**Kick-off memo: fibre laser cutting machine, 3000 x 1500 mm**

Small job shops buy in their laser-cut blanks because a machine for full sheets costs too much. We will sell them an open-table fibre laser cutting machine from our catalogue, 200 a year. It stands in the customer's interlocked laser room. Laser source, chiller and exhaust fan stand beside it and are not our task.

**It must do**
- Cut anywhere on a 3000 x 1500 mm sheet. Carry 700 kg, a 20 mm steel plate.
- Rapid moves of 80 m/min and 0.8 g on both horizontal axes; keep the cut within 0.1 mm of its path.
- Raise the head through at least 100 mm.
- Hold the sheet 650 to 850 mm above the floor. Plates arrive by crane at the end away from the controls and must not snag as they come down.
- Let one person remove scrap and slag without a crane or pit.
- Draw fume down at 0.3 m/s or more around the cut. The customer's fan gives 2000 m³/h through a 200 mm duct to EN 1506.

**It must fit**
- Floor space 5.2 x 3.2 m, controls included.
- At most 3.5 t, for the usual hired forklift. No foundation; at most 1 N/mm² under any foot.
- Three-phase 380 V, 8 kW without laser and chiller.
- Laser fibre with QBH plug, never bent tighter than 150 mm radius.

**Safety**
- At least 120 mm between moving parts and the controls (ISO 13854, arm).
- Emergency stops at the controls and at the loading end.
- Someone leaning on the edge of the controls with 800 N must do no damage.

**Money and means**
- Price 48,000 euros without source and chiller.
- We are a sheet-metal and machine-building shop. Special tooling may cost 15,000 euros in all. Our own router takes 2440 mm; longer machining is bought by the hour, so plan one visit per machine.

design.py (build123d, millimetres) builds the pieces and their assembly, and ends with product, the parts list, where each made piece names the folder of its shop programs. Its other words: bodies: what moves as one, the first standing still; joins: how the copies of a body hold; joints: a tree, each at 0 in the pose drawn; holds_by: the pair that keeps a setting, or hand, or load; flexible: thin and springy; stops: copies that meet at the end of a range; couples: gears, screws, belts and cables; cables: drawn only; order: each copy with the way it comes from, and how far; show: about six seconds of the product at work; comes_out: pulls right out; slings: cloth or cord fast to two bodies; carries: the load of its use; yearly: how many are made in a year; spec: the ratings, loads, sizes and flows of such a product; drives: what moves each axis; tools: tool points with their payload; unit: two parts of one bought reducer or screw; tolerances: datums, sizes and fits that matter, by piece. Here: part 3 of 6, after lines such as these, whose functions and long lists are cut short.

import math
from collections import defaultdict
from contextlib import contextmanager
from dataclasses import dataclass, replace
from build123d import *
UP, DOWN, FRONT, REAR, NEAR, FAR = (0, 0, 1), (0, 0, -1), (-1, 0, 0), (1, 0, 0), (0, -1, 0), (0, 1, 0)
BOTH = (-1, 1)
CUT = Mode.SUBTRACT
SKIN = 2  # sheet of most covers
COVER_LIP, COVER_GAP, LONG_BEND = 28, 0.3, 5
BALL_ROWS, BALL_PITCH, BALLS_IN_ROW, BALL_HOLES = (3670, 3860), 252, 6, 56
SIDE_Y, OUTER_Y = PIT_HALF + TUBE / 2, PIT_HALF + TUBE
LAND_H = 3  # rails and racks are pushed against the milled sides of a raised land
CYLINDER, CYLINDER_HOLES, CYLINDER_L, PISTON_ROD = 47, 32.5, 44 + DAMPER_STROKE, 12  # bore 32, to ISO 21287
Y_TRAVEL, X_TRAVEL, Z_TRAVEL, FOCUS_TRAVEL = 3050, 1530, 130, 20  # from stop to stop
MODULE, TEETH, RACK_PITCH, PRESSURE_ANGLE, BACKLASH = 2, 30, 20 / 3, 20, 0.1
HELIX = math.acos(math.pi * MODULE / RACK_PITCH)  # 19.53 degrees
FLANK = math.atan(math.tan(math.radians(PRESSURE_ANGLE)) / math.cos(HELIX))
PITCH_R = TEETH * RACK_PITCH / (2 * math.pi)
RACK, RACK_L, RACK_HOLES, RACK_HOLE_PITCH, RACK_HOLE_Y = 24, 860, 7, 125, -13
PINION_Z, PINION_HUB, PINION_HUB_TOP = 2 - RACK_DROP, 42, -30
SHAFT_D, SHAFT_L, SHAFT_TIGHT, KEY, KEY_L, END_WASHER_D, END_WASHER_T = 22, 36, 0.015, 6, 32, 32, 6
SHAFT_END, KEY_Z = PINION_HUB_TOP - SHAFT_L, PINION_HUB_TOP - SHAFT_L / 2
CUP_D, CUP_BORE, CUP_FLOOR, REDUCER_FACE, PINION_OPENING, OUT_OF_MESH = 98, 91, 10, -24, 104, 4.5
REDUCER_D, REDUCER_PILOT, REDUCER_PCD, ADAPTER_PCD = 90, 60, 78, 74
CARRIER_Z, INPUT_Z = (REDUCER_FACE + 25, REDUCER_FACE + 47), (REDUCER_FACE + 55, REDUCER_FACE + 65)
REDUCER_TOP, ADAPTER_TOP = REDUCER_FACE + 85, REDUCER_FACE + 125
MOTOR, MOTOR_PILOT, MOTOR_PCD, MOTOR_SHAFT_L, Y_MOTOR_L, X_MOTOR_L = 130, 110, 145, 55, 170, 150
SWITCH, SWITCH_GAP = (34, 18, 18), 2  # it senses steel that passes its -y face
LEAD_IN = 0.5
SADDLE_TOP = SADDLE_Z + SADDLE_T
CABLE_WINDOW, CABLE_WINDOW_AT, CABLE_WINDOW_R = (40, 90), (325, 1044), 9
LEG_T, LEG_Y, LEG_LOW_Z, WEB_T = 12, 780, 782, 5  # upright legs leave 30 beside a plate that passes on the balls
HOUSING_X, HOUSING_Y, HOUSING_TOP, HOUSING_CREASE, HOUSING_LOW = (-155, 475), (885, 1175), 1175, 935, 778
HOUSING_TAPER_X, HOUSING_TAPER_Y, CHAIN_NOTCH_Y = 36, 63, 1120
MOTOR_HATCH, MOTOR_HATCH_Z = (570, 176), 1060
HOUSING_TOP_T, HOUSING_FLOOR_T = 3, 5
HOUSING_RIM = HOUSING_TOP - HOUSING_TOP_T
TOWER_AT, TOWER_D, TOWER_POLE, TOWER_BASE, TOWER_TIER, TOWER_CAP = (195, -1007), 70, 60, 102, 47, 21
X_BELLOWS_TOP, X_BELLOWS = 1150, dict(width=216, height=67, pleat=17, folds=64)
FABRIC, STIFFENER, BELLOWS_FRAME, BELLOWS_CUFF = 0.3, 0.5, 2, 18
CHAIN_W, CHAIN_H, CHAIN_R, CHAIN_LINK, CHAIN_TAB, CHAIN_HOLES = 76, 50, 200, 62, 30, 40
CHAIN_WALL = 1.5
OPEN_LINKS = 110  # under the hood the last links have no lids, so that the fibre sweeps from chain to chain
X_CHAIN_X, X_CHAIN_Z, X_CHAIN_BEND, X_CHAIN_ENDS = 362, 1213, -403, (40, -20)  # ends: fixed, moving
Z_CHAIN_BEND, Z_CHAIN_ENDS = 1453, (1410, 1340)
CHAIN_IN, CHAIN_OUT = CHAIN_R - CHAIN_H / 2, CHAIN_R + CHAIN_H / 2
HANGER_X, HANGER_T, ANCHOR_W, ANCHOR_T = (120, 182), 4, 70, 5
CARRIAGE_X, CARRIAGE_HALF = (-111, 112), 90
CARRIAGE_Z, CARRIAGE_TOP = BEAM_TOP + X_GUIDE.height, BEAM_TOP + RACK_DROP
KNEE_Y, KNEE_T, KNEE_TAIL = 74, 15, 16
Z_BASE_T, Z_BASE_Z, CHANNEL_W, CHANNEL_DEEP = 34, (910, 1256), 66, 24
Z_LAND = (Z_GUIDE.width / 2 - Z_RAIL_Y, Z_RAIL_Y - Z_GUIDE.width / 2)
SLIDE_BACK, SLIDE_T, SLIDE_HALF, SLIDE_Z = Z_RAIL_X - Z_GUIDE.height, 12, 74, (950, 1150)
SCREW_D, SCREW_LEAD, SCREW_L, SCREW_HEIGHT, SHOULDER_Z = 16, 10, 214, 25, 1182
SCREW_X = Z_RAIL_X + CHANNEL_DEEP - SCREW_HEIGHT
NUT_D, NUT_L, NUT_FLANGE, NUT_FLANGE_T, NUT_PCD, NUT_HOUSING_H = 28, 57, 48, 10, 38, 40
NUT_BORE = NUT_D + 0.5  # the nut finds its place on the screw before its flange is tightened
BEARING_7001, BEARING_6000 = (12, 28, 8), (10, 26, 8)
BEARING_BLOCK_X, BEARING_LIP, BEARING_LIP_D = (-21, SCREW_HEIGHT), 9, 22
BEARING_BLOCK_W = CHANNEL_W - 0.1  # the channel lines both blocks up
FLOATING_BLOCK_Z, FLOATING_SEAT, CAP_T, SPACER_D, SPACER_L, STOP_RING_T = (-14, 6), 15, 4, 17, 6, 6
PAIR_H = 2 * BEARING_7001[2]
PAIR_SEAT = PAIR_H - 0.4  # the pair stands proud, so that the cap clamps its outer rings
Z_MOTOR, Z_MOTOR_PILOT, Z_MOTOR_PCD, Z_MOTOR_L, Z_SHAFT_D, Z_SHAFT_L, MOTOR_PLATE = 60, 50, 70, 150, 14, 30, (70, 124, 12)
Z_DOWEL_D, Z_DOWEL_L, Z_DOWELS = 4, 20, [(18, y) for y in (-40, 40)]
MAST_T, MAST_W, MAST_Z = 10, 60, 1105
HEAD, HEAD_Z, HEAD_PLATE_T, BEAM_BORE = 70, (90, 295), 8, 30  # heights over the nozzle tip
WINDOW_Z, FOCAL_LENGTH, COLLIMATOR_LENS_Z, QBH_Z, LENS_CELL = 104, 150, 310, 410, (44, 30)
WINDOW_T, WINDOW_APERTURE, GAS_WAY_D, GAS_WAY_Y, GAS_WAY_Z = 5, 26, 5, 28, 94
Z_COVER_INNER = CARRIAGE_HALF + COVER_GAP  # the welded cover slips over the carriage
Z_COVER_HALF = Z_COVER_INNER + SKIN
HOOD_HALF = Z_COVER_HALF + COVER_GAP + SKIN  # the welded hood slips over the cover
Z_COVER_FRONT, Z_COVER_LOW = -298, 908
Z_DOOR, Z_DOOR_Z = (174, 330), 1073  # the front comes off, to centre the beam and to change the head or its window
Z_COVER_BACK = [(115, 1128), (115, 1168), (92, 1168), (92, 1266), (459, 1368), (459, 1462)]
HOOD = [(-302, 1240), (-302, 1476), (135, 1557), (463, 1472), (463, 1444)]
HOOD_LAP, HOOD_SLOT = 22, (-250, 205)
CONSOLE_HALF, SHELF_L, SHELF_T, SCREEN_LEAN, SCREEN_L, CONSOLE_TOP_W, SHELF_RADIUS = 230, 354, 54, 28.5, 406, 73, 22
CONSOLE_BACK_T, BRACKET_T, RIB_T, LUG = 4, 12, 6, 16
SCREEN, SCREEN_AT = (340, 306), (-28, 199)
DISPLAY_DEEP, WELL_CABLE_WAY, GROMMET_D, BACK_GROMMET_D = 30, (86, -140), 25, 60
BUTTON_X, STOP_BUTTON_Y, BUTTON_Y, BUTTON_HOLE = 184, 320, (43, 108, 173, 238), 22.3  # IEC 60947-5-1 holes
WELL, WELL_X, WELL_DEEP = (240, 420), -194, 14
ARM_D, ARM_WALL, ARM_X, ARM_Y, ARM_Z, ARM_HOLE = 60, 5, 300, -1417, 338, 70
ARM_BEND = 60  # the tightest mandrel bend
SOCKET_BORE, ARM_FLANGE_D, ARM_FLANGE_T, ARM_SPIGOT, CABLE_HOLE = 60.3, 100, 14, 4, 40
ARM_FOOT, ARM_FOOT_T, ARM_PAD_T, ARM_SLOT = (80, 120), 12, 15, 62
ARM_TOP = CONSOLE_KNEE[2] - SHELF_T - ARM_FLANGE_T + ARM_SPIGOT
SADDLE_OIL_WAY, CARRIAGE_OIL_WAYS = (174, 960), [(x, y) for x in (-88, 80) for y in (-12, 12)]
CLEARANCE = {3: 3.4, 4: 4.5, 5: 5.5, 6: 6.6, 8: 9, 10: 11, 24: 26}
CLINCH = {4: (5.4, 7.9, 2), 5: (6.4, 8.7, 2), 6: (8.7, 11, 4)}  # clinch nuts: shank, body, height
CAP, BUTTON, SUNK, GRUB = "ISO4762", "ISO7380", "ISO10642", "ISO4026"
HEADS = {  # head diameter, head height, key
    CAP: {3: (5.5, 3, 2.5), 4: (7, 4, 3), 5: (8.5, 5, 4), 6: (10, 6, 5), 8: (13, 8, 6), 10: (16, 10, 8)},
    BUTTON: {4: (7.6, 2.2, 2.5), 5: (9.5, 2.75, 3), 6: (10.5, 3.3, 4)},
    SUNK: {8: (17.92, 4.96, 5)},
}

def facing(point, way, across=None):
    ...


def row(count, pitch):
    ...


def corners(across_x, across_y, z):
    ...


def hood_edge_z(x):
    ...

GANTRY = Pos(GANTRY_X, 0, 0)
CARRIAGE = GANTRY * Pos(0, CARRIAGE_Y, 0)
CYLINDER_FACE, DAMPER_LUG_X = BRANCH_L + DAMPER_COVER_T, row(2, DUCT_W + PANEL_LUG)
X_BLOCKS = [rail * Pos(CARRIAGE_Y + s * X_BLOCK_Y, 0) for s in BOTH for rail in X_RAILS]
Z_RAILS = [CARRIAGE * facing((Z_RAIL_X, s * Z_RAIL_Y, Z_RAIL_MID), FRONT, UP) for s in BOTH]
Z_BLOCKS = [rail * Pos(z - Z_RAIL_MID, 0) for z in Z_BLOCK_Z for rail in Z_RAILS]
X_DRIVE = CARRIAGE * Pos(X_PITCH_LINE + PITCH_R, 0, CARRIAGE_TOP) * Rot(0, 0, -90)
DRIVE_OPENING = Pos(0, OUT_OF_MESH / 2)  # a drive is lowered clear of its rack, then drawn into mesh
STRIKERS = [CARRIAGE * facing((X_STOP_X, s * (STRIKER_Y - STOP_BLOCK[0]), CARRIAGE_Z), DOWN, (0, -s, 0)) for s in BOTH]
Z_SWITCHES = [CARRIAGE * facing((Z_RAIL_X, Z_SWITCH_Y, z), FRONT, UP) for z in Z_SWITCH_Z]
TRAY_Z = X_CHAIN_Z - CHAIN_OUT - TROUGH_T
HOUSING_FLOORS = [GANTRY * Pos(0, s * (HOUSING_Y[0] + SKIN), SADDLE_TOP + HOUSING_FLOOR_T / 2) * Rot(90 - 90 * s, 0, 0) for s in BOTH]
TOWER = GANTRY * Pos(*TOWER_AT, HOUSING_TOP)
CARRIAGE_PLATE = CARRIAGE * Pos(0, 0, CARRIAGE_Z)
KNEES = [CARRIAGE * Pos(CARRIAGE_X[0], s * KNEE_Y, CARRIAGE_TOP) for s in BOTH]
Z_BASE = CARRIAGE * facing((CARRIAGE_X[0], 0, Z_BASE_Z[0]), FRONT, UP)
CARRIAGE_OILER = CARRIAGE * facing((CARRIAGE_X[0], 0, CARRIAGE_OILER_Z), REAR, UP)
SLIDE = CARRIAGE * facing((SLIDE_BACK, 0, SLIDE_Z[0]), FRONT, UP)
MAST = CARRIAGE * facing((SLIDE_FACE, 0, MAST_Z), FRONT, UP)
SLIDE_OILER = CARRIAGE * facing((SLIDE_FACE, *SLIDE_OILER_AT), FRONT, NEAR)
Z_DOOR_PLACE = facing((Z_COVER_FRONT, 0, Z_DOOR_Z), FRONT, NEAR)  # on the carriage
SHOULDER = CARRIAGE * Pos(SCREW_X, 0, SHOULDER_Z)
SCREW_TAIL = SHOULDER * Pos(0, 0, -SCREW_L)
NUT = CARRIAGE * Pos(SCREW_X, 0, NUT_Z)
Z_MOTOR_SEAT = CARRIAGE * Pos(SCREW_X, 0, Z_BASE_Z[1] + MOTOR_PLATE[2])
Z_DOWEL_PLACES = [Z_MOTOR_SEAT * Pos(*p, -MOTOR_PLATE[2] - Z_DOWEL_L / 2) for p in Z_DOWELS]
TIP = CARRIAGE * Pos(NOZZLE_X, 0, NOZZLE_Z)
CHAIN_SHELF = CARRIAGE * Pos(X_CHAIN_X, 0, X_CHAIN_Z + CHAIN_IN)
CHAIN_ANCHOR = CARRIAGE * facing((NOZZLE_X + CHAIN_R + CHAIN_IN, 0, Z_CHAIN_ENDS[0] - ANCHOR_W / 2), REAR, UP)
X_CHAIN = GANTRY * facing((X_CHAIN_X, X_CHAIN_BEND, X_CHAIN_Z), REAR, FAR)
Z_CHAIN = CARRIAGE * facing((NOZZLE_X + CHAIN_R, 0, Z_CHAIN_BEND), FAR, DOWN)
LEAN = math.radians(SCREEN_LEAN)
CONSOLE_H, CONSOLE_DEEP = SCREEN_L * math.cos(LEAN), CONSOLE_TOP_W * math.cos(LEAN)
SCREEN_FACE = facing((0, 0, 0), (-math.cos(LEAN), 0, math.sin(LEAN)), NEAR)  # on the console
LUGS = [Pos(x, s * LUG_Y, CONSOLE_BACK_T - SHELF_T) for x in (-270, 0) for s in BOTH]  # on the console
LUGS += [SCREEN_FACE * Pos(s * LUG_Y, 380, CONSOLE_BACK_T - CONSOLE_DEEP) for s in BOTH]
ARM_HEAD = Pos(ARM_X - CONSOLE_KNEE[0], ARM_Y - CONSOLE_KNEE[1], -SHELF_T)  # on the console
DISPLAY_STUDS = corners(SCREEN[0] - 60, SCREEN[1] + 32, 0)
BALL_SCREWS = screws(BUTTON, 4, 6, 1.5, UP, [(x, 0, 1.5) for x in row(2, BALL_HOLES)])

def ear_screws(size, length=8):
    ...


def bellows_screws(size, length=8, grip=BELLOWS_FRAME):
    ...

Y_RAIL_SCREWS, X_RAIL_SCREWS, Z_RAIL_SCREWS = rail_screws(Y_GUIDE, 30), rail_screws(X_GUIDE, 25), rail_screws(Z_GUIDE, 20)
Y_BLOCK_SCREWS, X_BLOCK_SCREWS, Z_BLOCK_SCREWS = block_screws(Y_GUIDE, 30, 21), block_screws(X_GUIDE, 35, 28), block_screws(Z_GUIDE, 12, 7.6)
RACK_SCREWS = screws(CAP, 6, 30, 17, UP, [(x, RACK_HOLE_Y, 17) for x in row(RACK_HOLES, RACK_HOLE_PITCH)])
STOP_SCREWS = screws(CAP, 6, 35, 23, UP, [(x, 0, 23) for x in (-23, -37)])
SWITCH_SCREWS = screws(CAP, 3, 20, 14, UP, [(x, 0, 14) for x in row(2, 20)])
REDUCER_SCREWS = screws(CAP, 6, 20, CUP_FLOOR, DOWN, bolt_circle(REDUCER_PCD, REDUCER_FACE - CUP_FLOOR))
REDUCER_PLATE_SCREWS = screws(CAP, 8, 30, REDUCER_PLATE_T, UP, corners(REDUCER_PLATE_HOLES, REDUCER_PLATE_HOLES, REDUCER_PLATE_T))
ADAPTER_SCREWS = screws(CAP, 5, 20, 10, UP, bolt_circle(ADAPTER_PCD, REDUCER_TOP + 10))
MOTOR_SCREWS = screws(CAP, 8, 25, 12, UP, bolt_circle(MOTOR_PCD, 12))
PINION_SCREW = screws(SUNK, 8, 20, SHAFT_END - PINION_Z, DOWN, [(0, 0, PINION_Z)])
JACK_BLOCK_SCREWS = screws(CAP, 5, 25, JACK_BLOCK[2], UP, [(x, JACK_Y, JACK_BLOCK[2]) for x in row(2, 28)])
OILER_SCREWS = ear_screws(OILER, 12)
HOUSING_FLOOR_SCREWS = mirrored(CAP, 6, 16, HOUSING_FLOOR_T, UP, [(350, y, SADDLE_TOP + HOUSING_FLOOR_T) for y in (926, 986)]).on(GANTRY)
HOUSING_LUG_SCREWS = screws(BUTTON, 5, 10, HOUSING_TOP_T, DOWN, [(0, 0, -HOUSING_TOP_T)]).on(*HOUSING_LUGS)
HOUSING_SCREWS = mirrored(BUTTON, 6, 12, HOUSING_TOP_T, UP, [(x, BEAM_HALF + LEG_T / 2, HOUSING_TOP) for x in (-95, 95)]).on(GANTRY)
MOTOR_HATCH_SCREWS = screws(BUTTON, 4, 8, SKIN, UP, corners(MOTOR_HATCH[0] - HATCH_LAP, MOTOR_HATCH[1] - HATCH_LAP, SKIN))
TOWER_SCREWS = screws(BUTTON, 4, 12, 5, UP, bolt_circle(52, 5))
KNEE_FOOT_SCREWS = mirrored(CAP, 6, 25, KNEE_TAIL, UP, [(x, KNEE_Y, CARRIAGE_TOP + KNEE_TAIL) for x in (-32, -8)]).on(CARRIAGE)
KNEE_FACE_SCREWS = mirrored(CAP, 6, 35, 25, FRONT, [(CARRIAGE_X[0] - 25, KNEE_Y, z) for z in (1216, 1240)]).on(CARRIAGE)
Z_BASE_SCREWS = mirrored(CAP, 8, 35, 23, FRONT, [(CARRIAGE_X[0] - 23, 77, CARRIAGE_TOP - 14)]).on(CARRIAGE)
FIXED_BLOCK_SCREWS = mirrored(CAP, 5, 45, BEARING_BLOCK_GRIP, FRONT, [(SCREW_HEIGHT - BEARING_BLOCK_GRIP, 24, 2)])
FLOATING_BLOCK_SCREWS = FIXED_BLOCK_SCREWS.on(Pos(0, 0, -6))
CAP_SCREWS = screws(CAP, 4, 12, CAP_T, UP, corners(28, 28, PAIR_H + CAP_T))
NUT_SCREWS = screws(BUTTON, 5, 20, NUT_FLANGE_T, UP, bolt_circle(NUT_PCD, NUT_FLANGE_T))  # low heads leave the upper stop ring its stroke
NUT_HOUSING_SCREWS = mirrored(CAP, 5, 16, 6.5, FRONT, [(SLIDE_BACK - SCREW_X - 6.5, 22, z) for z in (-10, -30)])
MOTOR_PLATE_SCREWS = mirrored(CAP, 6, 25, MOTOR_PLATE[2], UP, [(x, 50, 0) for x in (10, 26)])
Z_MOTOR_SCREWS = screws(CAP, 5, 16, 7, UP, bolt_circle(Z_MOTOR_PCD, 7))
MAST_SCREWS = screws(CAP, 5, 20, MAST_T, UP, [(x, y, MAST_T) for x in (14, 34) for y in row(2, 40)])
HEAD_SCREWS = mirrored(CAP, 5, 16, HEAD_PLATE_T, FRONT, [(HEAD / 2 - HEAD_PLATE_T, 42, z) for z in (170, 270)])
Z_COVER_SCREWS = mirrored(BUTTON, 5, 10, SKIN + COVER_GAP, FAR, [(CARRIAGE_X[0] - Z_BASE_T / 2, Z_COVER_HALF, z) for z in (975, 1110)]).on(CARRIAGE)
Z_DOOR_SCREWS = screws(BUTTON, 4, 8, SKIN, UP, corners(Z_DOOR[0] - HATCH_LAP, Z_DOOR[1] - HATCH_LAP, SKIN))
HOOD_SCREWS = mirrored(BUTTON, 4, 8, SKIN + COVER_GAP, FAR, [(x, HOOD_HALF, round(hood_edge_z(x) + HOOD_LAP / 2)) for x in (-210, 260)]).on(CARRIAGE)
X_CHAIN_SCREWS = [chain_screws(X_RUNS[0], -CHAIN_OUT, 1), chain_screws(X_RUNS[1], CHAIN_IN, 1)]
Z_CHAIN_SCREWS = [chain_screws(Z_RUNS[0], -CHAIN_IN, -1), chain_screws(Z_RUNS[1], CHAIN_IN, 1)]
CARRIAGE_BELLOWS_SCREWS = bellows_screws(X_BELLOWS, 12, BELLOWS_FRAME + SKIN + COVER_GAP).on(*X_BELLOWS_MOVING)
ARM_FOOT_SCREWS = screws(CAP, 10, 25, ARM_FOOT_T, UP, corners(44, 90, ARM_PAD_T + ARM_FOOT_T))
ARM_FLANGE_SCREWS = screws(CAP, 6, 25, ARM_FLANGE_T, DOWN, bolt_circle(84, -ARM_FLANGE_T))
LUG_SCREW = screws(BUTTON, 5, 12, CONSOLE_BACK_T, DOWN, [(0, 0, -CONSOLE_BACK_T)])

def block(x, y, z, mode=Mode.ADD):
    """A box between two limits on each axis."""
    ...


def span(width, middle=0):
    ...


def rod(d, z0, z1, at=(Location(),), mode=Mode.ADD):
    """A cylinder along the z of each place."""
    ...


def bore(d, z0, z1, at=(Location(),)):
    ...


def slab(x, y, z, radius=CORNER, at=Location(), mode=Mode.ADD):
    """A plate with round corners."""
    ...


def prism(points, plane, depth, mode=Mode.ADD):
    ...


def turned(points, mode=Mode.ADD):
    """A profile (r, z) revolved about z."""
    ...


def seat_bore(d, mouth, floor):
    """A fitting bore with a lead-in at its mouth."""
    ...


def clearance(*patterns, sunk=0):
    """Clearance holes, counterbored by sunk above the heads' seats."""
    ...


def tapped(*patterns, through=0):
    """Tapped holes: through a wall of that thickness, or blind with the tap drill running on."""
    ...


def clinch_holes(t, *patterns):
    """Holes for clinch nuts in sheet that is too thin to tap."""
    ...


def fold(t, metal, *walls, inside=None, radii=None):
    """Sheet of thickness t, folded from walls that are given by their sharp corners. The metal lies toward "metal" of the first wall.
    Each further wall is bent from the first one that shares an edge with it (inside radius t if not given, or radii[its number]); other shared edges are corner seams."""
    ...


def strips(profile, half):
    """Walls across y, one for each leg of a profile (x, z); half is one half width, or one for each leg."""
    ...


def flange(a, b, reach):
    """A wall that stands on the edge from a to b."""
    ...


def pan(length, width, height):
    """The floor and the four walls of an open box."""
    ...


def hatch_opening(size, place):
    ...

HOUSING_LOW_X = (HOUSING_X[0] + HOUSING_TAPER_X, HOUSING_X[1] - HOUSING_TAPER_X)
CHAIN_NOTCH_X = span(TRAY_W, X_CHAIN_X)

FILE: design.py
def make_far_housing_top():
    with BuildPart() as top:
        block(HOUSING_X, HOUSING_Y, (HOUSING_RIM, HOUSING_TOP))
        fillet(top.edges().filter_by(Axis.Z).group_by(Axis.Y)[-1], 2 * SKIN)
        clearance(HOUSING_SCREWS.seen_from(GANTRY), HOUSING_LUG_SCREWS.seen_from(GANTRY))
    return top.part

def make_near_housing_top():
    with BuildPart() as top:
        mirror(make_far_housing_top(), about=Plane.XZ)
        slab(CHAIN_NOTCH_X, (-CHAIN_NOTCH_Y, 0), (HOUSING_RIM, HOUSING_TOP), mode=CUT)  # the X chain's bend runs into the notch
        clinch_holes(HOUSING_TOP_T, TOWER_SCREWS.on(TOWER).seen_from(GANTRY))
        bore(14, 0, -HOUSING_TOP_T, [GANTRY.inverse() * TOWER])
    return top.part


def make_housing_wall():
    (x0, x1), (u0, u1), (n0, n1) = HOUSING_X, HOUSING_LOW_X, CHAIN_NOTCH_X
    gap, lintel = X_BELLOWS["width"] / 2 + 2, X_BELLOWS_TOP + 3
    outline = [(u0, HOUSING_LOW), (-gap, HOUSING_LOW), (-gap, lintel), (gap, lintel), (gap, HOUSING_LOW), (u1, HOUSING_LOW), (x1, HOUSING_CREASE), (x1, HOUSING_RIM),
               (n1, HOUSING_RIM), (n1, TRAY_Z), (n0, TRAY_Z), (n0, HOUSING_RIM), (x0, HOUSING_RIM), (x0, HOUSING_CREASE)]
    with BuildPart() as wall:
        prism([(x, z - HOUSING_LOW) for x, z in outline], Plane.XZ.offset(-SKIN / 2), SKIN)
    return wall.part


def make_motor_hatch():
    with BuildPart() as hatch:
        slab(span(MOTOR_HATCH[0]), span(MOTOR_HATCH[1]), (0, SKIN))
        clearance(MOTOR_HATCH_SCREWS)
    return hatch.part


def make_housing_floor():
    """Stands the rear of a housing on its saddle"""
    def inset(taper):
        slope = taper / (HOUSING_CREASE - HOUSING_LOW)
        return taper + SKIN * math.hypot(1, slope) - slope * (SADDLE_TOP - HOUSING_LOW)

    rear, width = HOUSING_X[1] - inset(HOUSING_TAPER_X), HOUSING_Y[1] - inset(HOUSING_TAPER_Y) - HOUSING_Y[0] - SKIN
    front, step, past_cables = 336, 111, CABLE_WINDOW_AT[0] + CABLE_WINDOW[0] / 2 + 4
    with BuildPart() as floor:
        prism([(front, 0), (rear, 0), (rear, width - 5), (rear - 5, width), (past_cables, width), (past_cables, step), (front, step)], Plane.XY.offset(-HOUSING_FLOOR_T / 2), HOUSING_FLOOR_T)
        clearance(HOUSING_FLOOR_SCREWS.seen_from(HOUSING_FLOORS[1]))
    return floor.part


# ================================================================ carriage and Z unit
def make_carriage_plate():
    thickness = CARRIAGE_TOP - CARRIAGE_Z
    with BuildPart() as plate:
        slab(CARRIAGE_X, span(2 * CARRIAGE_HALF), (0, thickness))
        bore(PINION_OPENING, 0, -thickness, [CARRIAGE_PLATE.inverse() * X_DRIVE * DRIVE_OPENING])
        bore(4.5, 0, thickness, [Pos(*p) for p in CARRIAGE_OIL_WAYS])
        clearance(X_BLOCK_SCREWS.on(*X_BLOCKS).seen_from(CARRIAGE_PLATE), sunk=8)
        for pattern in (REDUCER_PLATE_SCREWS.on(X_DRIVE), JACK_BLOCK_SCREWS.on(X_DRIVE), KNEE_FOOT_SCREWS, STOP_SCREWS.on(*STRIKERS), Z_BASE_SCREWS, CARRIAGE_BELLOWS_SCREWS):
            tapped(pattern.seen_from(CARRIAGE_PLATE))
    return plate.part


def make_knee(stock=0):
    """Squares the Z base to the carriage; stock is milled off its two seats."""
    height = Z_BASE_Z[1] - CARRIAGE_TOP - 4
    with BuildPart() as knee:
        prism([(-stock, -stock), (114, -stock), (114, KNEE_TAIL), (68, KNEE_TAIL), (22, height), (-stock, height)], Plane.XZ.offset(-KNEE_T / 2), KNEE_T)
        clearance(KNEE_FOOT_SCREWS.seen_from(KNEES[0]))
        tapped(KNEE_FACE_SCREWS.seen_from(KNEES[0]))
    return knee.part


def make_z_base():
    length = Z_BASE_Z[1] - Z_BASE_Z[0]
    with BuildPart() as base:
        slab((0, length), span(2 * CARRIAGE_HALF), (0, Z_BASE_T))
        block((0, length), Z_LAND, (Z_BASE_T, Z_BASE_T + LAND_H))
        block((0, length), span(CHANNEL_W), (Z_BASE_T - CHANNEL_DEEP, Z_BASE_T + LAND_H), CUT)
        with Locations(*(Z_BASE.inverse() * place for place in Z_DOWEL_PLACES)):
            Cylinder(Z_DOWEL_D / 2, Z_DOWEL_L, align=(Align.CENTER, Align.CENTER, Align.MIN), mode=CUT)
            Cone(0, Z_DOWEL_D / 2, 0.3 * Z_DOWEL_D, align=(Align.CENTER, Align.CENTER, Align.MAX), mode=CUT)  # the drill's point
        clearance(Z_BASE_SCREWS.seen_from(Z_BASE), KNEE_FACE_SCREWS.seen_from(Z_BASE), sunk=12)
        for pattern in (Z_RAIL_SCREWS.on(*Z_RAILS), SWITCH_SCREWS.on(*Z_SWITCHES), MOTOR_PLATE_SCREWS.on(Z_MOTOR_SEAT), Z_COVER_SCREWS, OILER_SCREWS.on(CARRIAGE_OILER)):
            tapped(pattern.seen_from(Z_BASE))
        tapped(FIXED_BLOCK_SCREWS.on(SHOULDER).seen_from(Z_BASE), FLOATING_BLOCK_SCREWS.on(SCREW_TAIL).seen_from(Z_BASE), through=Z_BASE_T - CHANNEL_DEEP)
    return base.part


def make_z_slide():
    with BuildPart() as slide:
        slab((0, SLIDE_Z[1] - SLIDE_Z[0]), span(2 * SLIDE_HALF), (0, SLIDE_T))
        clearance(Z_BLOCK_SCREWS.on(*Z_BLOCKS).seen_from(SLIDE), NUT_HOUSING_SCREWS.on(NUT).seen_from(SLIDE), sunk=6)
        tapped(HEAD_SCREWS.on(TIP).seen_from(SLIDE), MAST_SCREWS.on(MAST).seen_from(SLIDE), OILER_SCREWS.on(SLIDE_OILER).seen_from(SLIDE), through=SLIDE_T)
    return slide.part


def make_nut_housing():
    with BuildPart() as nut_housing:
        slab((SLIDE_BACK - SCREW_X, 21), span(CHANNEL_W - 6), (-NUT_HOUSING_H, 0))
        seat_bore(NUT_BORE, 0, -NUT_HOUSING_H)  # ball nut to DIN 69051
        tapped(NUT_SCREWS, NUT_HOUSING_SCREWS)
    return nut_housing.part


def make_fixed_bearing_block():
    with BuildPart() as seat:
        slab(BEARING_BLOCK_X, span(BEARING_BLOCK_W), (-BEARING_LIP, PAIR_SEAT))
        seat_bore(BEARING_7001[1], PAIR_SEAT, 0)  # two bearings 7001
        bore(BEARING_LIP_D, 0, -BEARING_LIP)
        clearance(FIXED_BLOCK_SCREWS, sunk=9)
        tapped(CAP_SCREWS)
    return seat.part


def make_floating_bearing_block():
    with BuildPart() as seat:
        slab(BEARING_BLOCK_X, span(BEARING_BLOCK_W), FLOATING_BLOCK_Z)
        seat_bore(BEARING_6000[1], FLOATING_BLOCK_Z[0], FLOATING_BLOCK_Z[0] + FLOATING_SEAT)  # bearing 6000, free to slide
        bore(BEARING_LIP_D, *FLOATING_BLOCK_Z)
        clearance(FLOATING_BLOCK_SCREWS, sunk=9)
    return seat.part


def make_bearing_cap():
    with BuildPart() as cap:
        slab(span(42), span(42), (0, CAP_T))
        bore(BEARING_LIP_D, 0, CAP_T)
        clearance(CAP_SCREWS.seen_from(Pos(0, 0, PAIR_H)))
    return cap.part


SPACER_BORE = BEARING_7001[0] + 0.1


def make_bearing_spacer():
    with BuildPart() as spacer:
        rod(SPACER_D, 0, SPACER_L)
        bore(SPACER_BORE, 0, SPACER_L)
    return spacer.part


def make_z_motor_plate():
    with BuildPart() as plate:
        slab(span(MOTOR_PLATE[0]), span(MOTOR_PLATE[1]), (-MOTOR_PLATE[2], 0))
        seat_bore(Z_MOTOR_PILOT, 0, -MOTOR_PLATE[2])  # 60 mm servo flange
        clearance(MOTOR_PLATE_SCREWS)
        bore(Z_DOWEL_D, -MOTOR_PLATE[2], 0, [Pos(*p) for p in Z_DOWELS])
        tapped(Z_MOTOR_SCREWS, through=MOTOR_PLATE[2])
    return plate.part


def make_chain_mast():
    with BuildPart() as mast:
        slab((0, Z_CHAIN_ENDS[1] - MAST_Z), span(MAST_W), (0, MAST_T))
        clearance(MAST_SCREWS)
        tapped(Z_CHAIN_SCREWS[1].on(Z_CHAIN).seen_from(MAST), through=MAST_T)
    return mast.part


def make_chain_anchor():
    with BuildPart() as plate:
        block(span(ANCHOR_W), span(2 * Z_COVER_INNER), (-ANCHOR_T, 0))
        tapped(Z_CHAIN_SCREWS[0].on(Z_CHAIN).seen_from(CHAIN_ANCHOR), through=ANCHOR_T)
    return plate.part


def make_chain_shelf():
    """Holds the X chain by its end alone: at the near end of travel the chain curves down from here."""
    with BuildPart() as plate:
        block((-ANCHOR_W / 2, Z_COVER_BACK[-1][0] - SKIN - X_CHAIN_X), (Z_COVER_INNER - ANCHOR_W, Z_COVER_INNER), (-ANCHOR_T, 0))
        tapped(X_CHAIN_SCREWS[1].on(X_CHAIN).seen_from(CHAIN_SHELF), through=ANCHOR_T)
    return plate.part


# ================================================================ Z cover and hood
CHAIN_DOOR_X, CHAIN_DOOR_Z = span(CHAIN_W + 6, X_CHAIN_X), (X_CHAIN_Z + CHAIN_IN - 28, X_CHAIN_Z + CHAIN_OUT + 4)


def z_cover_outline(door):
    lap = lambda x: (x, hood_edge_z(x) + HOOD_LAP)
    (x0, x1), arch = CHAIN_DOOR_X, CARRIAGE_X[0] + SKIN
    notch = [lap(x1), (x1, CHAIN_DOOR_Z[0]), (x0, CHAIN_DOOR_Z[0]), lap(x0)] if door else []
    return [lap(Z_COVER_FRONT), (Z_COVER_FRONT, Z_COVER_LOW), (arch, Z_COVER_LOW), (arch, Z_COVER_BACK[0][1]), *Z_COVER_BACK, *notch]


def make_z_cover():
    side = [(x, -Z_COVER_HALF, z) for x, z in z_cover_outline(door=True)]
    with BuildPart() as cover:
        fold(SKIN, FAR, side, flange(*side[:2], (0, 2 * Z_COVER_HALF - SKIN, 0)))
        clearance(Z_COVER_SCREWS.seen_from(CARRIAGE), CARRIAGE_BELLOWS_SCREWS.seen_from(CARRIAGE))
        hatch_opening(Z_DOOR, Z_DOOR_PLACE)
        clinch_holes(SKIN, HOOD_SCREWS.seen_from(CARRIAGE), Z_DOOR_SCREWS.on(Z_DOOR_PLACE))
    return cover.part


def make_z_door():
    with BuildPart() as door:
        slab(span(Z_DOOR[0]), span(Z_DOOR[1]), (0, SKIN))
        clearance(Z_DOOR_SCREWS)
    return door.part


def make_z_cover_side():
    with BuildPart() as side:
        prism(z_cover_outline(door=False), Plane.XZ.offset(-Z_COVER_HALF), SKIN)
        clearance(Z_COVER_SCREWS.seen_from(CARRIAGE), CARRIAGE_BELLOWS_SCREWS.seen_from(CARRIAGE))
        clinch_holes(SKIN, HOOD_SCREWS.seen_from(CARRIAGE))
    return side.part


def make_z_cover_back():
    with BuildPart() as back:
        fold(SKIN, FRONT, *strips(Z_COVER_BACK, Z_COVER_INNER))
    return back.part


def make_hood():
    near, far, slot = -HOOD_HALF, HOOD_HALF - SKIN, CHAIN_W / 2 + 5
    (x0, x1), (_, brow, peak, tail, _) = CHAIN_DOOR_X, HOOD
    door = [(x1, hood_edge_z(x1)), (x1, CHAIN_DOOR_Z[1]), (x0, CHAIN_DOOR_Z[1]), (x0, hood_edge_z(x0))]
    side = [(x, near, z) for x, z in HOOD + door]

    def roof(eave, slot_x):
        """One slope of the top, slotted from the peak for the Z chain."""
        end = (slot_x, eave[1] + (peak[1] - eave[1]) * (slot_x - eave[0]) / (peak[0] - eave[0]))
        return [(x, y, z) for (x, z), y in ((eave, near), (peak, near), (peak, -slot), (end, -slot), (end, slot), (peak, slot), (peak, far), (eave, far))]

    with BuildPart() as hood:
        fold(SKIN, FAR, side, flange(*side[:2], (0, far - near, 0)), roof(brow, HOOD_SLOT[0]), roof(tail, HOOD_SLOT[1] + 5), flange(*side[3:5], (0, far - near, 0)))
        for eave in (brow, tail):  # bend reliefs at the peak, closed by the weld
            with Locations(facing((peak[0], near, peak[1]), FAR, (eave[0] - peak[0], 0, eave[1] - peak[1]))):
                Box(1.25 * SKIN, 4 * SKIN, 4 * SKIN, align=(Align.MIN, Align.CENTER, Align.CENTER), mode=CUT)
        clearance(HOOD_SCREWS.seen_from(CARRIAGE))
    return hood.part


def make_hood_side():
    with BuildPart() as side:
        prism(HOOD, Plane.XZ.offset(-HOOD_HALF), SKIN)
        clearance(HOOD_SCREWS.seen_from(CARRIAGE))
    return side.part


# ================================================================ console
CONSOLE_TOP_X = SCREEN_L * math.sin(LEAN)


def console_back_x(z):
    return CONSOLE_TOP_W + z * math.tan(LEAN)


CONSOLE_OUTLINE = [(-SHELF_L, -SHELF_T), (-SHELF_L, 0), (0, 0), (CONSOLE_TOP_X, CONSOLE_H), (console_back_x(CONSOLE_H), CONSOLE_H), (console_back_x(-SHELF_T), -SHELF_T)]
SHELF_LIP_X = 50 - SHELF_L


def make_console_face():
    top_end = (console_back_x(CONSOLE_H - SKIN), CONSOLE_H)
    with BuildPart() as face:
        fold(SKIN, UP, *strips([(SHELF_LIP_X, -SHELF_T), *CONSOLE_OUTLINE[:4], top_end], CONSOLE_HALF - SKIN), radii={1: SHELF_RADIUS, 2: SHELF_RADIUS, 3: 6, 4: 6})
        slab(span(WELL[0] - 2 * SKIN, WELL_X), span(WELL[1] - 2 * SKIN), (-SKIN, 0), mode=CUT)
        slab(span(SCREEN[0]), span(SCREEN[1]), (-SKIN, 0), at=SCREEN_FACE * Pos(*SCREEN_AT), mode=CUT)
        bore(BUTTON_HOLE, -SKIN, 0, [SCREEN_FACE * Pos(BUTTON_X, y) for y in (*BUTTON_Y, STOP_BUTTON_Y)])
        bore(4, -SKIN, 0, [SCREEN_FACE * Pos(*SCREEN_AT) * Pos(*p) for p in DISPLAY_STUDS])  # for flush clinch studs
    return face.part


def make_console_cheek():
    with BuildPart() as cheek:
        with BuildSketch(Plane.XZ.offset(-SKIN / 2)) as outline:
            Polygon(*CONSOLE_OUTLINE[::-1], align=None)
            fillet(outline.vertices().group_by(Axis.X)[0], SHELF_RADIUS + SKIN)
        extrude(amount=SKIN, dir=NEAR)
    return cheek.part


def make_keyboard_well():
    with BuildPart() as well:
        fold(SKIN, UP, *pan(*WELL, WELL_DEEP))
        bore(GROMMET_D, 0, SKIN, [Pos(*WELL_CABLE_WAY)])  # cable way
    return well.part


def make_cover_lug():  # in the console and the housings
    with BuildPart() as lug:
        block(span(LUG), span(LUG), (0, LUG))
        tapped(LUG_SCREW, through=LUG)
    return lug.part


BACK_CABLE_WAY = SCREEN_FACE * Pos(-ARM_HEAD.position.Y, 70, -CONSOLE_DEEP)


def make_console_back():
    top = CONSOLE_H - SKIN - CONSOLE_BACK_T * math.sin(LEAN) - COVER_GAP
    with BuildPart() as back:
        fold(CONSOLE_BACK_T, UP, *strips([(SHELF_LIP_X + COVER_GAP, -SHELF_T), CONSOLE_OUTLINE[-1], (console_back_x(top), top)], CONSOLE_HALF - SKIN - COVER_GAP))
        bore(BACK_GROMMET_D, 0, CONSOLE_BACK_T, [BACK_CABLE_WAY])
        clearance(LUG_SCREW.on(*LUGS))
    return back.part


BRACKET_HALF, BRACKET_REAR, RIB_TOP = 84, ARM_HEAD.position.X + ARM_FLANGE_D / 2, 290


def make_console_bracket():
    with BuildPart() as bracket:
        block((console_back_x(BRACKET_T - SHELF_T), BRACKET_REAR), span(2 * BRACKET_HALF, ARM_HEAD.position.Y), (-SHELF_T, BRACKET_T - SHELF_T))
        bore(CABLE_HOLE, 0, BRACKET_T, [ARM_HEAD])
        tapped(ARM_FLANGE_SCREWS.on(ARM_HEAD), through=BRACKET_T)
    return bracket.part


def make_console_rib():
    """Leads a hand's weight on the shelf from the console's back into the arm"""
    tip = console_back_x(RIB_TOP)
    with BuildPart() as rib:
        prism([CONSOLE_OUTLINE[-1], (BRACKET_REAR, -SHELF_T), (tip + 12, RIB_TOP), (tip, RIB_TOP)], Plane.XZ.offset(-RIB_T / 2), RIB_T)
    return rib.part


ARM_START, ARM_REACH, ARM_RISE = -ARM_PAD_T - ARM_SPIGOT, ARM_Y + OUTER_Y, ARM_TOP - ARM_Z


def make_console_arm():
    with BuildPart() as arm:
        with BuildLine() as path:
            FilletPolyline((0, ARM_START, 0), (0, ARM_REACH, 0), (0, ARM_REACH, ARM_RISE), radius=ARM_BEND)
        with BuildSketch(Plane.XZ.offset(-ARM_START)):
            Circle(ARM_D / 2)
            Circle(ARM_D / 2 - ARM_WALL, mode=CUT)
        sweep(path=path.line)
    return arm.part


def make_arm_pad():
    with BuildPart() as pad:
        slab(span(ARM_FOOT[0]), span(ARM_FOOT[1]), (0, ARM_PAD_T), 8)
        bore(CABLE_HOLE, 0, ARM_PAD_T)
        tapped(ARM_FOOT_SCREWS, through=ARM_PAD_T)
    return pad.part


def make_arm_foot():
    with BuildPart() as foot:
        slab(span(ARM_FOOT[0]), span(ARM_FOOT[1]), (ARM_PAD_T, ARM_PAD_T + ARM_FOOT_T), 8)
        bore(SOCKET_BORE, ARM_PAD_T, ARM_PAD_T + ARM_FOOT_T)
        clearance(ARM_FOOT_SCREWS)
    return foot.part


def make_arm_flange():
    with BuildPart() as disc:
        rod(ARM_FLANGE_D, -ARM_FLANGE_T, 0)
        bore(CABLE_HOLE, -ARM_FLANGE_T, 0)
        seat_bore(SOCKET_BORE, -ARM_FLANGE_T, ARM_SPIGOT - ARM_FLANGE_T)
        clearance(ARM_FLANGE_SCREWS)
    return disc.part


# ================================================================ bought parts
def hexagon(across_flats, z0, z1, mode=Mode.ADD):
    with BuildSketch(Plane.XY.offset(z0)) as sketch:
        RegularPolygon(across_flats / 2, 6, major_radius=False)
    extrude(sketch.sketch, amount=z1 - z0, mode=mode)


def make_screw(norm, d, length):
    head, high, key = HEADS[norm][d]
    crown = {CAP: [(head / 2, 0), (head / 2, high)], BUTTON: [(head / 2, 0), (head / 2, 0.3 * high), (0.27 * head + 0.3, high)]}[norm]
    with BuildPart() as screw:
        turned([(0, -length), (d / 2, -length), (d / 2, 0), *crown, (0, high)])
        hexagon(key, high, high - 0.5 * d, CUT)
    return screw.part


def make_countersunk_screw(d, length):
    head, high, key = HEADS[SUNK][d]
    with BuildPart() as screw:
        turned([(0, -length), (d / 2, -length), (d / 2, -high), (head / 2, 0), (0, 0)])
        hexagon(key, 0, -0.5 * d, CUT)
    return screw.part


def make_nut(d, across_flats, height):
    with BuildPart() as nut:
        hexagon(across_flats, 0, height)
        bore(d, 0, height)
    return nut.part


def make_pin(d, length):
    with BuildPart() as pin:
        rod(d, 0, length)
    return pin.part


def make_ring(outside, inside, height):
    with BuildPart() as ring:
        rod(outside, 0, height)
        bore(inside, 0, height)
    return ring.part


def make_clinch_nut(d):
    shank, body, height = CLINCH[d]
    with BuildPart() as nut:
        rod(shank, -0.9, 0)
        rod(body, 0, height)
        bore(d, -0.9, height)
    return nut.part


def make_grommet(hole, t):
    with BuildPart() as grommet:
        for z in (-t - 2, 0):
            rod(hole + 6, z, z + 2)
        fillet(grommet.edges().filter_by(GeomType.CIRCLE), 0.8)
        rod(hole, -t, 0)
        bore(hole - 6, -t - 2, 2)
        fillet(grommet.edges().filter_by(GeomType.CIRCLE).filter_by(lambda rim: math.isclose(2 * rim.radius, hole - 6)), 0.4)
    return grommet.part


def make_cable_bush():
    with BuildPart() as bush:
        rod(CABLE_HOLE, -LEG_T, 0)
        rod(CABLE_HOLE + 6, 0, 2)
        bore(CABLE_HOLE - 4, -LEG_T, 2)
    return bush.part


def rail_bar(guide, length, play=0.0, mode=Mode.ADD):
    w, waist, h = guide.width / 2 + play, 0.365 * guide.width + play, guide.rail_h
    half = [(w, 0), (w, 0.45 * h), (waist, 0.58 * h), (waist, 0.68 * h), (w, 0.8 * h), (w, h + play)]
    prism(half + [(-y, z) for y, z in half[::-1]], Plane.YZ.offset(-length / 2), length, mode)


def make_rail(guide, pattern):
    with BuildPart() as rail:
        rail_bar(guide, guide.length)
        clearance(pattern, sunk=guide.sink)
    return rail.part


def make_rail_block(guide):
    with BuildPart() as runner:
        block(span(guide.steel_l), span(guide.block_w), (guide.gap, guide.height))
        block(span(guide.block_l), span(guide.block_w - 1.5), (guide.gap, guide.height - 1.5))  # end caps with wipers
        rail_bar(guide, guide.block_l, 0.05, CUT)
        bore(guide.screw, 0, -guide.deep, [Pos(*p) for p in corners(guide.holes, guide.holes, guide.height)])
    return runner.part


def make_rack():
    """Helical rack. Its pitch line is on y = 0, and both ends run through the middle of a gap."""
    half = lambda y: RACK_PITCH / 4 - BACKLASH / 2 - y * math.tan(FLANK)
    tip, root, lean = MODULE, -1.25 * MODULE, RACK / 2 * math.tan(HELIX)
    teeth = [(x + s * half(y), y) for x in row(round(RACK_L / RACK_PITCH), RACK_PITCH) for s, y in ((-1, root), (-1, tip), (1, tip), (1, root))]
    with BuildPart() as rack:
        with BuildSketch(Plane.XY.shift_origin((-lean, 0, 0))):
            Polygon((-RACK_L / 2, root), *teeth, (RACK_L / 2, root), (RACK_L / 2, tip - RACK), (-RACK_L / 2, tip - RACK), align=None)
        extrude(amount=RACK / math.cos(HELIX), dir=(math.sin(HELIX), 0, math.cos(HELIX)))
        clearance(RACK_SCREWS, sunk=7)
    return rack.part


def make_pinion():
    base_r, tip_r, root_r = PITCH_R * math.cos(FLANK), PITCH_R + MODULE, PITCH_R - 1.25 * MODULE
    involute = lambda angle: math.tan(angle) - angle
    half = lambda r: (RACK_PITCH / 4 - BACKLASH / 2) / PITCH_R + involute(FLANK) - involute(math.acos(min(base_r / r, 1)))
    twist = RACK * math.tan(HELIX) / PITCH_R

    def point(tooth, side, r):
        angle = 2 * math.pi * tooth / TEETH - math.pi / 2 - twist / 2 + side * half(r)
        return r * math.cos(angle), r * math.sin(angle)

    with BuildSketch(Plane.XY.offset(PINION_Z)) as section:
        with BuildLine():
            for k in range(TEETH):
                for side in BOTH:
                    ThreePointArc(*(point(k, side, r) for r in (root_r, PITCH_R, tip_r)))
                Line(point(k, -1, tip_r), point(k, 1, tip_r))
                Line(point(k, 1, root_r), point(k + 1, -1, root_r))
        make_face()
    with BuildPart() as pinion:
        add(Solid.extrude_linear_with_rotation(section.sketch.face(), (0, 0, PINION_Z), (0, 0, RACK), math.degrees(twist)))
        rod(PINION_HUB, PINION_Z + RACK, PINION_HUB_TOP)
        seat_bore(SHAFT_D, PINION_HUB_TOP, PINION_Z)
        block(span(KEY), (0, SHAFT_D / 2 + 2.8), (PINION_Z, PINION_HUB_TOP), CUT)  # keyway to DIN 6885
        bore(END_WASHER_D + 1, PINION_Z, PINION_Z + END_WASHER_T)
    return pinion.part


def make_end_washer():
    """Clamps the pinion against the shaft's shoulder."""
    head, hole = HEADS[SUNK][PINION_SCREW.d][0] / 2, CLEARANCE[PINION_SCREW.d] / 2
    with BuildPart() as washer:
        turned([(head, 0), (END_WASHER_D / 2, 0), (END_WASHER_D / 2, END_WASHER_T), (hole, END_WASHER_T), (hole, head - hole)])
    return washer.part


KEY_SEAT = SHAFT_D / 2 - 3.5


def make_key():
    with BuildPart() as key:
        block(span(KEY), (0, KEY), span(KEY_L))
    return key.part


def make_reducer_case():
    play = 0.03
    with BuildPart() as case:
        rod(REDUCER_D, REDUCER_FACE, REDUCER_TOP)
        rod(REDUCER_PILOT - play, REDUCER_FACE - 5, REDUCER_FACE)
        bore(25 + 2 * play, PINION_HUB_TOP, CARRIER_Z[0])
        bore(64, CARRIER_Z[0] - play, CARRIER_Z[1] + play)
        bore(16, CARRIER_Z[1], INPUT_Z[0])
        bore(46 + 2 * play, INPUT_Z[0] - play, INPUT_Z[1] + play)
        bore(37, INPUT_Z[1], REDUCER_TOP)
        tapped(REDUCER_SCREWS, ADAPTER_SCREWS)
    return case.part


def make_reducer_output():
    with BuildPart() as output:
        rod(SHAFT_D + SHAFT_TIGHT, SHAFT_END, PINION_HUB_TOP)
        chamfer(output.edges().sort_by(Axis.Z)[0], LEAD_IN)
        rod(25, PINION_HUB_TOP, CARRIER_Z[0])
        rod(62, *CARRIER_Z)  # planet carrier
        block(span(KEY), (KEY_SEAT, SHAFT_D), span(KEY_L, KEY_Z), CUT)
        tapped(PINION_SCREW)  # centre hole to DIN 332 D
    return output.part


def make_reducer_input():
    with BuildPart() as hub:
        rod(14, CARRIER_Z[1] + 0.5, INPUT_Z[0])  # sun shaft
        rod(46, *INPUT_Z)
        rod(36, INPUT_Z[1], ADAPTER_TOP - 8)
        seat_bore(SHAFT_D, ADAPTER_TOP - 8, ADAPTER_TOP - MOTOR_SHAFT_L - 1)
        block(span(KEY), (0, SHAFT_D / 2 + 2.8), (ADAPTER_TOP - MOTOR_SHAFT_L, ADAPTER_TOP), CUT)
    return hub.part


def make_motor_adapter():
    with BuildPart() as adapter:
        rod(REDUCER_D, REDUCER_TOP, ADAPTER_TOP)
        slab(span(MOTOR), span(MOTOR), (ADAPTER_TOP - 18, ADAPTER_TOP), 10)
        bore(56, REDUCER_TOP, ADAPTER_TOP)
        seat_bore(MOTOR_PILOT, ADAPTER_TOP, ADAPTER_TOP - 6)
        clearance(ADAPTER_SCREWS, sunk=30)
        tapped(MOTOR_SCREWS.on(Pos(0, 0, ADAPTER_TOP)), through=18)
    return adapter.part


def servo_case(size, pilot, pattern, length, shaft):
    """Flange, stator pack with its corners relieved for the screws, and encoder cap."""
    slab(span(size), span(size), (0, length - 36), size / 13)
    rod(pilot - 0.03, -round(size / 26), 0)
    rod(0.72 * size, length - 36, length)
    for seat in pattern.seats:
        x, y = (math.copysign(size / 2, v) for v in tuple(seat.position)[:2])
        relief = size - 2 * abs(seat.position.X) + 2 * pattern.d + 2
        slab(span(relief, x), span(relief, y), (pattern.grip, length - 36), pattern.d, mode=CUT)
    clearance(pattern)
    bore(shaft + 0.06, -6, length - 14)
    bore(0.45 * size + 1, 24.97, length - 54.97)


def servo_rotor(size, length, shaft, shaft_l):
    rod(shaft - 0.01, -shaft_l, length - 15)
    rod(0.45 * size, 25, length - 55)


def motor_plugs(length):
    """Middles of the angled power and encoder plugs of a 130 mm servo."""
    return (0, -MOTOR / 2 - 17, length - 60), (0, -MOTOR / 2 - 3, length - 18)


PLUG_L = 44

def make_servo(length):
    with BuildPart() as motor:
        servo_case(MOTOR, MOTOR_PILOT, MOTOR_SCREWS, length, SHAFT_D)
        for plug, d in zip(motor_plugs(length), (26, 22)):
            rod(d - 4, 0, 26, [facing(plug, FAR)])
            rod(d, *span(PLUG_L), [facing(plug, REAR)])
    return motor.part


def make_servo_rotor(length):
    with BuildPart() as rotor:
        servo_rotor(MOTOR, length, SHAFT_D, MOTOR_SHAFT_L)
        block(span(KEY - 0.02), (KEY_SEAT, KEY_SEAT + KEY), span(KEY_L, -32))
    return rotor.part


Z_MOTOR_PLUGS = ((-9, Z_MOTOR / 2 + 8, Z_MOTOR_L - 70), (9, Z_MOTOR / 2 + 8, Z_MOTOR_L - 40))


def make_z_motor():
    with BuildPart() as motor:
        servo_case(Z_MOTOR, Z_MOTOR_PILOT, Z_MOTOR_SCREWS, Z_MOTOR_L, Z_SHAFT_D)
        for x, y, z in Z_MOTOR_PLUGS:
            block(span(16, x), span(16, y), (z - 26, z))
    return motor.part


def make_z_motor_rotor():
    with BuildPart() as rotor:
        servo_rotor(Z_MOTOR, Z_MOTOR_L, Z_SHAFT_D, Z_SHAFT_L)
    return rotor.part


JOURNAL_L, DRIVE_END, CIRCLIP_GROOVE, COUPLING = 36, (10, 15), (9.6, 1.1), (32, 34)


def make_ball_screw():
    with BuildPart() as screw:
        rod(SCREW_D, -SCREW_L, 0)
        rod(BEARING_7001[0], 0, JOURNAL_L)
        rod(DRIVE_END[0], JOURNAL_L, JOURNAL_L + DRIVE_END[1])
        groove = -SCREW_L - BEARING_6000[2]
        rod(BEARING_6000[0], groove, -SCREW_L)
        rod(CIRCLIP_GROOVE[0], groove - CIRCLIP_GROOVE[1], groove)
        rod(BEARING_6000[0], groove - 3, groove - CIRCLIP_GROOVE[1])
    return screw.part


def make_ball_nut():
    with BuildPart() as nut:
        rod(NUT_FLANGE, 0, NUT_FLANGE_T)
        block(span(40), span(NUT_FLANGE), (0, NUT_FLANGE_T), Mode.INTERSECT)
        rod(NUT_D - 0.02, NUT_FLANGE_T - NUT_L, 0)
        bore(SCREW_D + 0.06, NUT_FLANGE_T - NUT_L, NUT_FLANGE_T)
        clearance(NUT_SCREWS)
    return nut.part


def race(size, play):
    """The line (r, z) between the two rings of a ball bearing."""
    r, width = (size[0] + size[1]) / 4 - 1 + play, size[2]
    return [(r, 0), (r, 0.3 * width), (r + 1.5, 0.5 * width), (r, 0.7 * width), (r, width)]


def make_inner_ring(size):
    with BuildPart() as ring:
        turned([(size[0] / 2, 0), *race(size, 0), (size[0] / 2, size[2])])
    return ring.part


def make_outer_ring(size):
    with BuildPart() as ring:
        turned([(size[1] / 2, 0), *race(size, 0.05), (size[1] / 2, size[2])])
    return ring.part


def make_circlip():
    with BuildPart() as clip:
        rod(14, 0, 1)
        bore(CIRCLIP_GROOVE[0], 0, 1)
        block((0, 8), span(1.5), (0, 1), CUT)
    return clip.part


def make_coupling():
    d, length = COUPLING
    with BuildPart() as coupling:
        rod(d, 0, 12)
        rod(d - 6, 12, length - 12)  # disc pack
        rod(d, length - 12, length)
        bore(DRIVE_END[0], 0, length / 2)
        bore(Z_SHAFT_D - 0.01, length / 2, length)
        for z in (6, length - 6):
            block((0, d), span(1), span(12, z), CUT)  # slit hub, drawn shut by its screw
            rod(4, -9, 9, [facing((11, 0, z), FAR)])
    return coupling.part


def make_buffer(d, length, stud):
    with BuildPart() as buffer:
        rod(d, 0, length)
        rod(stud.d, -stud.length, 0)
    return buffer.part


def make_limit_switch():
    with BuildPart() as switch:
        slab(span(SWITCH[0]), span(SWITCH[1]), (0, SWITCH[2]), 2)
        clearance(SWITCH_SCREWS)
        bore(6, 0, SWITCH[2], SWITCH_SCREWS.seats)
    return switch.part


def make_bellows(length, size):
    """Pleated fabric of inverted U section, with a cuff and a screwed frame at each end."""
    def section(x, outside, inside):
        (w, z), (v, y), low = [(size["width"] / 2 - inset, -inset) for inset in (outside, inside)] + [-size["height"]]
        return Face(Wire.make_polygon([(x, *p) for p in ((-w, low), (-w, z), (w, z), (w, low), (v, low), (v, y), (-v, y), (-v, low))]))

    valley, creases = size["pleat"] - FABRIC, 2 * size["folds"]
    stations = [(BELLOWS_CUFF + (length - 2 * BELLOWS_CUFF) * k / creases, 0 if k % 2 else valley) for k in range(creases + 1)]
    with BuildPart() as bellows:
        loft([section(x, inset, inset + FABRIC) for x, inset in [(BELLOWS_FRAME, valley), *stations, (length - BELLOWS_FRAME, valley)]], ruled=True, clean=False)
        with BuildPart(mode=Mode.PRIVATE) as frame:
            extrude(section(0, 0, size["pleat"]), amount=BELLOWS_FRAME, dir=REAR)
            clearance(bellows_screws(size))
        with Locations((0, 0, 0), (length - BELLOWS_FRAME, 0, 0)):
            add(frame.part, clean=False)
    return bellows.part


def make_chain(runs, end_screws, open_side=0):
    """A closed cable chain lying in a U, with a tab on the end link of each run. The run on open_side ends in links without lids."""
    def band(inner, outer, width, mode):
        with BuildSketch() as sketch:
            with BuildLine():
                for r in (inner, outer):
                    CenterArc((0, 0), r, 90, 180)
                for s, run in zip(BOTH, runs):
                    Polyline((0, s * inner), (run, s * inner), (run, s * outer), (0, s * outer))
            make_face()
        extrude(sketch.sketch, amount=width / 2, both=True, mode=mode)

    hinges = [Rot(0, 0, 90 + angle) for angle in row(round(math.pi * CHAIN_R / CHAIN_LINK), math.degrees(CHAIN_LINK / CHAIN_R))]
    hinges += [Pos(x, 0) * Rot(0, 0, 90 - 90 * s) for s, run in zip(BOTH, runs) for x in range(CHAIN_LINK // 2, run - 20, CHAIN_LINK)]
    with BuildPart() as chain:
        band(CHAIN_IN, CHAIN_OUT, CHAIN_W, Mode.ADD)
        band(CHAIN_IN + CHAIN_WALL, CHAIN_OUT - CHAIN_WALL, CHAIN_W - 2 * CHAIN_WALL, CUT)
        with Locations(*(hinge * Pos(0, CHAIN_OUT) for hinge in hinges)):
            Box(1.5, CHAIN_H - 16, CHAIN_W, mode=CUT)  # gaps between the links
        if open_side:
            end = runs[open_side > 0]
            block((end - OPEN_LINKS, end), (open_side * CHAIN_R, open_side * (CHAIN_OUT + 1)), span(CHAIN_W - 2 * CHAIN_WALL), CUT)
        for run, pattern in zip(runs, end_screws):
            seat = pattern.seats[0]
            block((run, run + CHAIN_TAB), (seat.position.Y, (seat * Pos(0, 0, -CHAIN_WALL)).position.Y), span(CHAIN_HOLES + 20))
            clearance(pattern)
    return chain.part


HEAD_PORTS = {"gas": (0, 47, 125), "signal": (0, -47, 294), "water in": (0, 32, 352), "water out": (0, -32, 352)}  # tops of the elbow fittings
FIBRE_PLUG_L = 80


def make_head_body():
    with BuildPart() as body:
        slab(span(HEAD), span(HEAD), HEAD_Z, 6)
        block((HEAD / 2 - HEAD_PLATE_T, HEAD / 2), span(100), (158, 282))
        rod(46, HEAD_Z[1], 370)  # collimator
        rod(38, 370, QBH_Z + 25)  # QBH socket
        for x, y, z in HEAD_PORTS.values():
            block(span(14, x), (math.copysign(20, y), y + math.copysign(7, y)), (z - 14, z))
        rod(10, 0, 5, [facing((-HEAD / 2, s * 22, 200), FRONT) for s in BOTH])  # centring screws
        bore(BEAM_BORE, HEAD_Z[0], QBH_Z)
        bore(18, QBH_Z, QBH_Z + 25)
        bore(LENS_CELL[0] + 0.06, *span(LENS_CELL[1] + FOCUS_TRAVEL, FOCAL_LENGTH))
        block((0, 26), span(6.06), span(LENS_CELL[1] + FOCUS_TRAVEL, FOCAL_LENGTH), CUT)
        block((-HEAD / 2, 22), span(44), span(12, WINDOW_Z), CUT)
        _, y, z = HEAD_PORTS["gas"]
        with BuildLine() as gas_way:  # from the elbow, past the drawer and in under the window
            FilletPolyline((0, y, z), (0, y, z - 7), (0, GAS_WAY_Y, z - 7), (0, GAS_WAY_Y, GAS_WAY_Z), (0, 0, GAS_WAY_Z), radius=GAS_WAY_D)
        with BuildSketch(Plane(HEAD_PORTS["gas"])):
            Circle(GAS_WAY_D / 2)
        sweep(path=gas_way.line, mode=CUT)
        clearance(HEAD_SCREWS)
    return body.part


def make_window_drawer():
    with BuildPart() as drawer:
        block((-HEAD / 2 - 6, 22), span(44), span(12))
        bore(WINDOW_APERTURE, *span(12))
        bore(BEAM_BORE, *span(WINDOW_T))  # the window lies between a shoulder and its seal ring
    return drawer.part


def make_lens_cell():
    with BuildPart() as cell:
        rod(LENS_CELL[0], *span(LENS_CELL[1]))
        block((0, 25.9), span(6), span(LENS_CELL[1]))  # guide key
        bore(BEAM_BORE, *span(LENS_CELL[1]))
    return cell.part


def make_lens():
    with BuildPart() as lens:
        with BuildSketch(Plane.XZ):
            with BuildLine():
                Polyline((0, 3), (0, -2), (BEAM_BORE / 2, -2), (BEAM_BORE / 2, 1))
                TangentArc((0, 3), (BEAM_BORE / 2, 1), tangent=(1, 0))
            make_face()
        revolve(axis=Axis.Z)
    return lens.part


def make_sensor_cone():
    with BuildPart() as cone:
        turned([(6, 28), (18, 28), (18, 38), (15, 38), (24, 72), (24, HEAD_Z[0]), (BEAM_BORE / 2, HEAD_Z[0])])
    return cone.part


def make_nozzle():
    with BuildPart() as nozzle:
        turned([(0.75, 0), (2.5, 0), (14, 10), (14, 15), (5, 15), (0.75, 2)])
    return nozzle.part


def make_fibre_plug():
    with BuildPart() as plug:
        turned([(0, 0), (9, 0), (9, 25), (13, 25), (13, 55), (6, FIBRE_PLUG_L), (0, FIBRE_PLUG_L)])
    return plug.part


TRANSFER_BALL, TRANSFER_BALL_Z = 19, 13


def make_ball_transfer():
    with BuildPart() as cup:
        with BuildSketch():
            Circle(21)
            SlotOverall(BALL_HOLES + 14, 16)
        extrude(amount=BALL_SCREWS.grip)
        turned([(0, 0), (18, 0), (18, 10), (10, 17), (0, 17)])
        with Locations((0, 0, TRANSFER_BALL_Z)):
            Sphere(TRANSFER_BALL / 2 + 0.05, mode=CUT)
        clearance(BALL_SCREWS)
    return cup.part


def make_transfer_ball():
    with BuildPart() as ball:
        Sphere(TRANSFER_BALL / 2)
    return ball.part


def make_tower_base():
    with BuildPart() as base:
        turned([(5, -6), (6.8, -6), (6.8, 0), (33, 0), (33, 5), (10, 5), (10, TOWER_POLE), (TOWER_D / 2 - 2, TOWER_POLE), (TOWER_D / 2, TOWER_BASE), (0, TOWER_BASE), (0, 10), (5, 10)])
        clearance(TOWER_SCREWS)
    return base.part


def make_tower_tier(height=TOWER_TIER):
    with BuildPart() as tier:
        rod(TOWER_D, 0, height)
        chamfer(tier.edges().filter_by(GeomType.CIRCLE), 1.5)
    return tier.part


def eared_case(size):
    """A unit on a back plate that has a screw ear above and below."""
    width, height, depth = size
    slab(span(width), span(height + 32), (0, 3))
    slab(span(width), span(height), (3, depth))
    clearance(ear_screws(size))


def make_unit(size):
    width, height, depth = size
    with BuildPart() as unit:
        eared_case(size)
        for y in row(3, height / 3.5):
            block(span(14, width / 4), span(height / 4.5, y), (depth, depth + 10))  # plug-in terminals
        for x in row(3, 6):
            block(span(3, x - width / 4), span(0.7 * height), (depth - 3, depth), CUT)  # vents
    return unit.part


def make_valve_block(size):
    """A manifold with three coils: oxygen, nitrogen and pressure, or one for each bay's dampers."""
    width, height, depth = size
    with BuildPart() as valves:
        eared_case((width, height, depth / 2))
        rod(width / 4, depth / 2, depth, [Pos(x, 0) for x in row(3, width // 3)])
    return valves.part


PISTON_D, PISTON_Z, PISTON_L = 32, CYLINDER_FACE + 15, 14
CYLINDER_PORTS, TEE_L = [(0, CYLINDER / 2 + 14, CYLINDER_FACE + z) for z in (10, CYLINDER_L - 10)], 36  # middles of the push-in tees
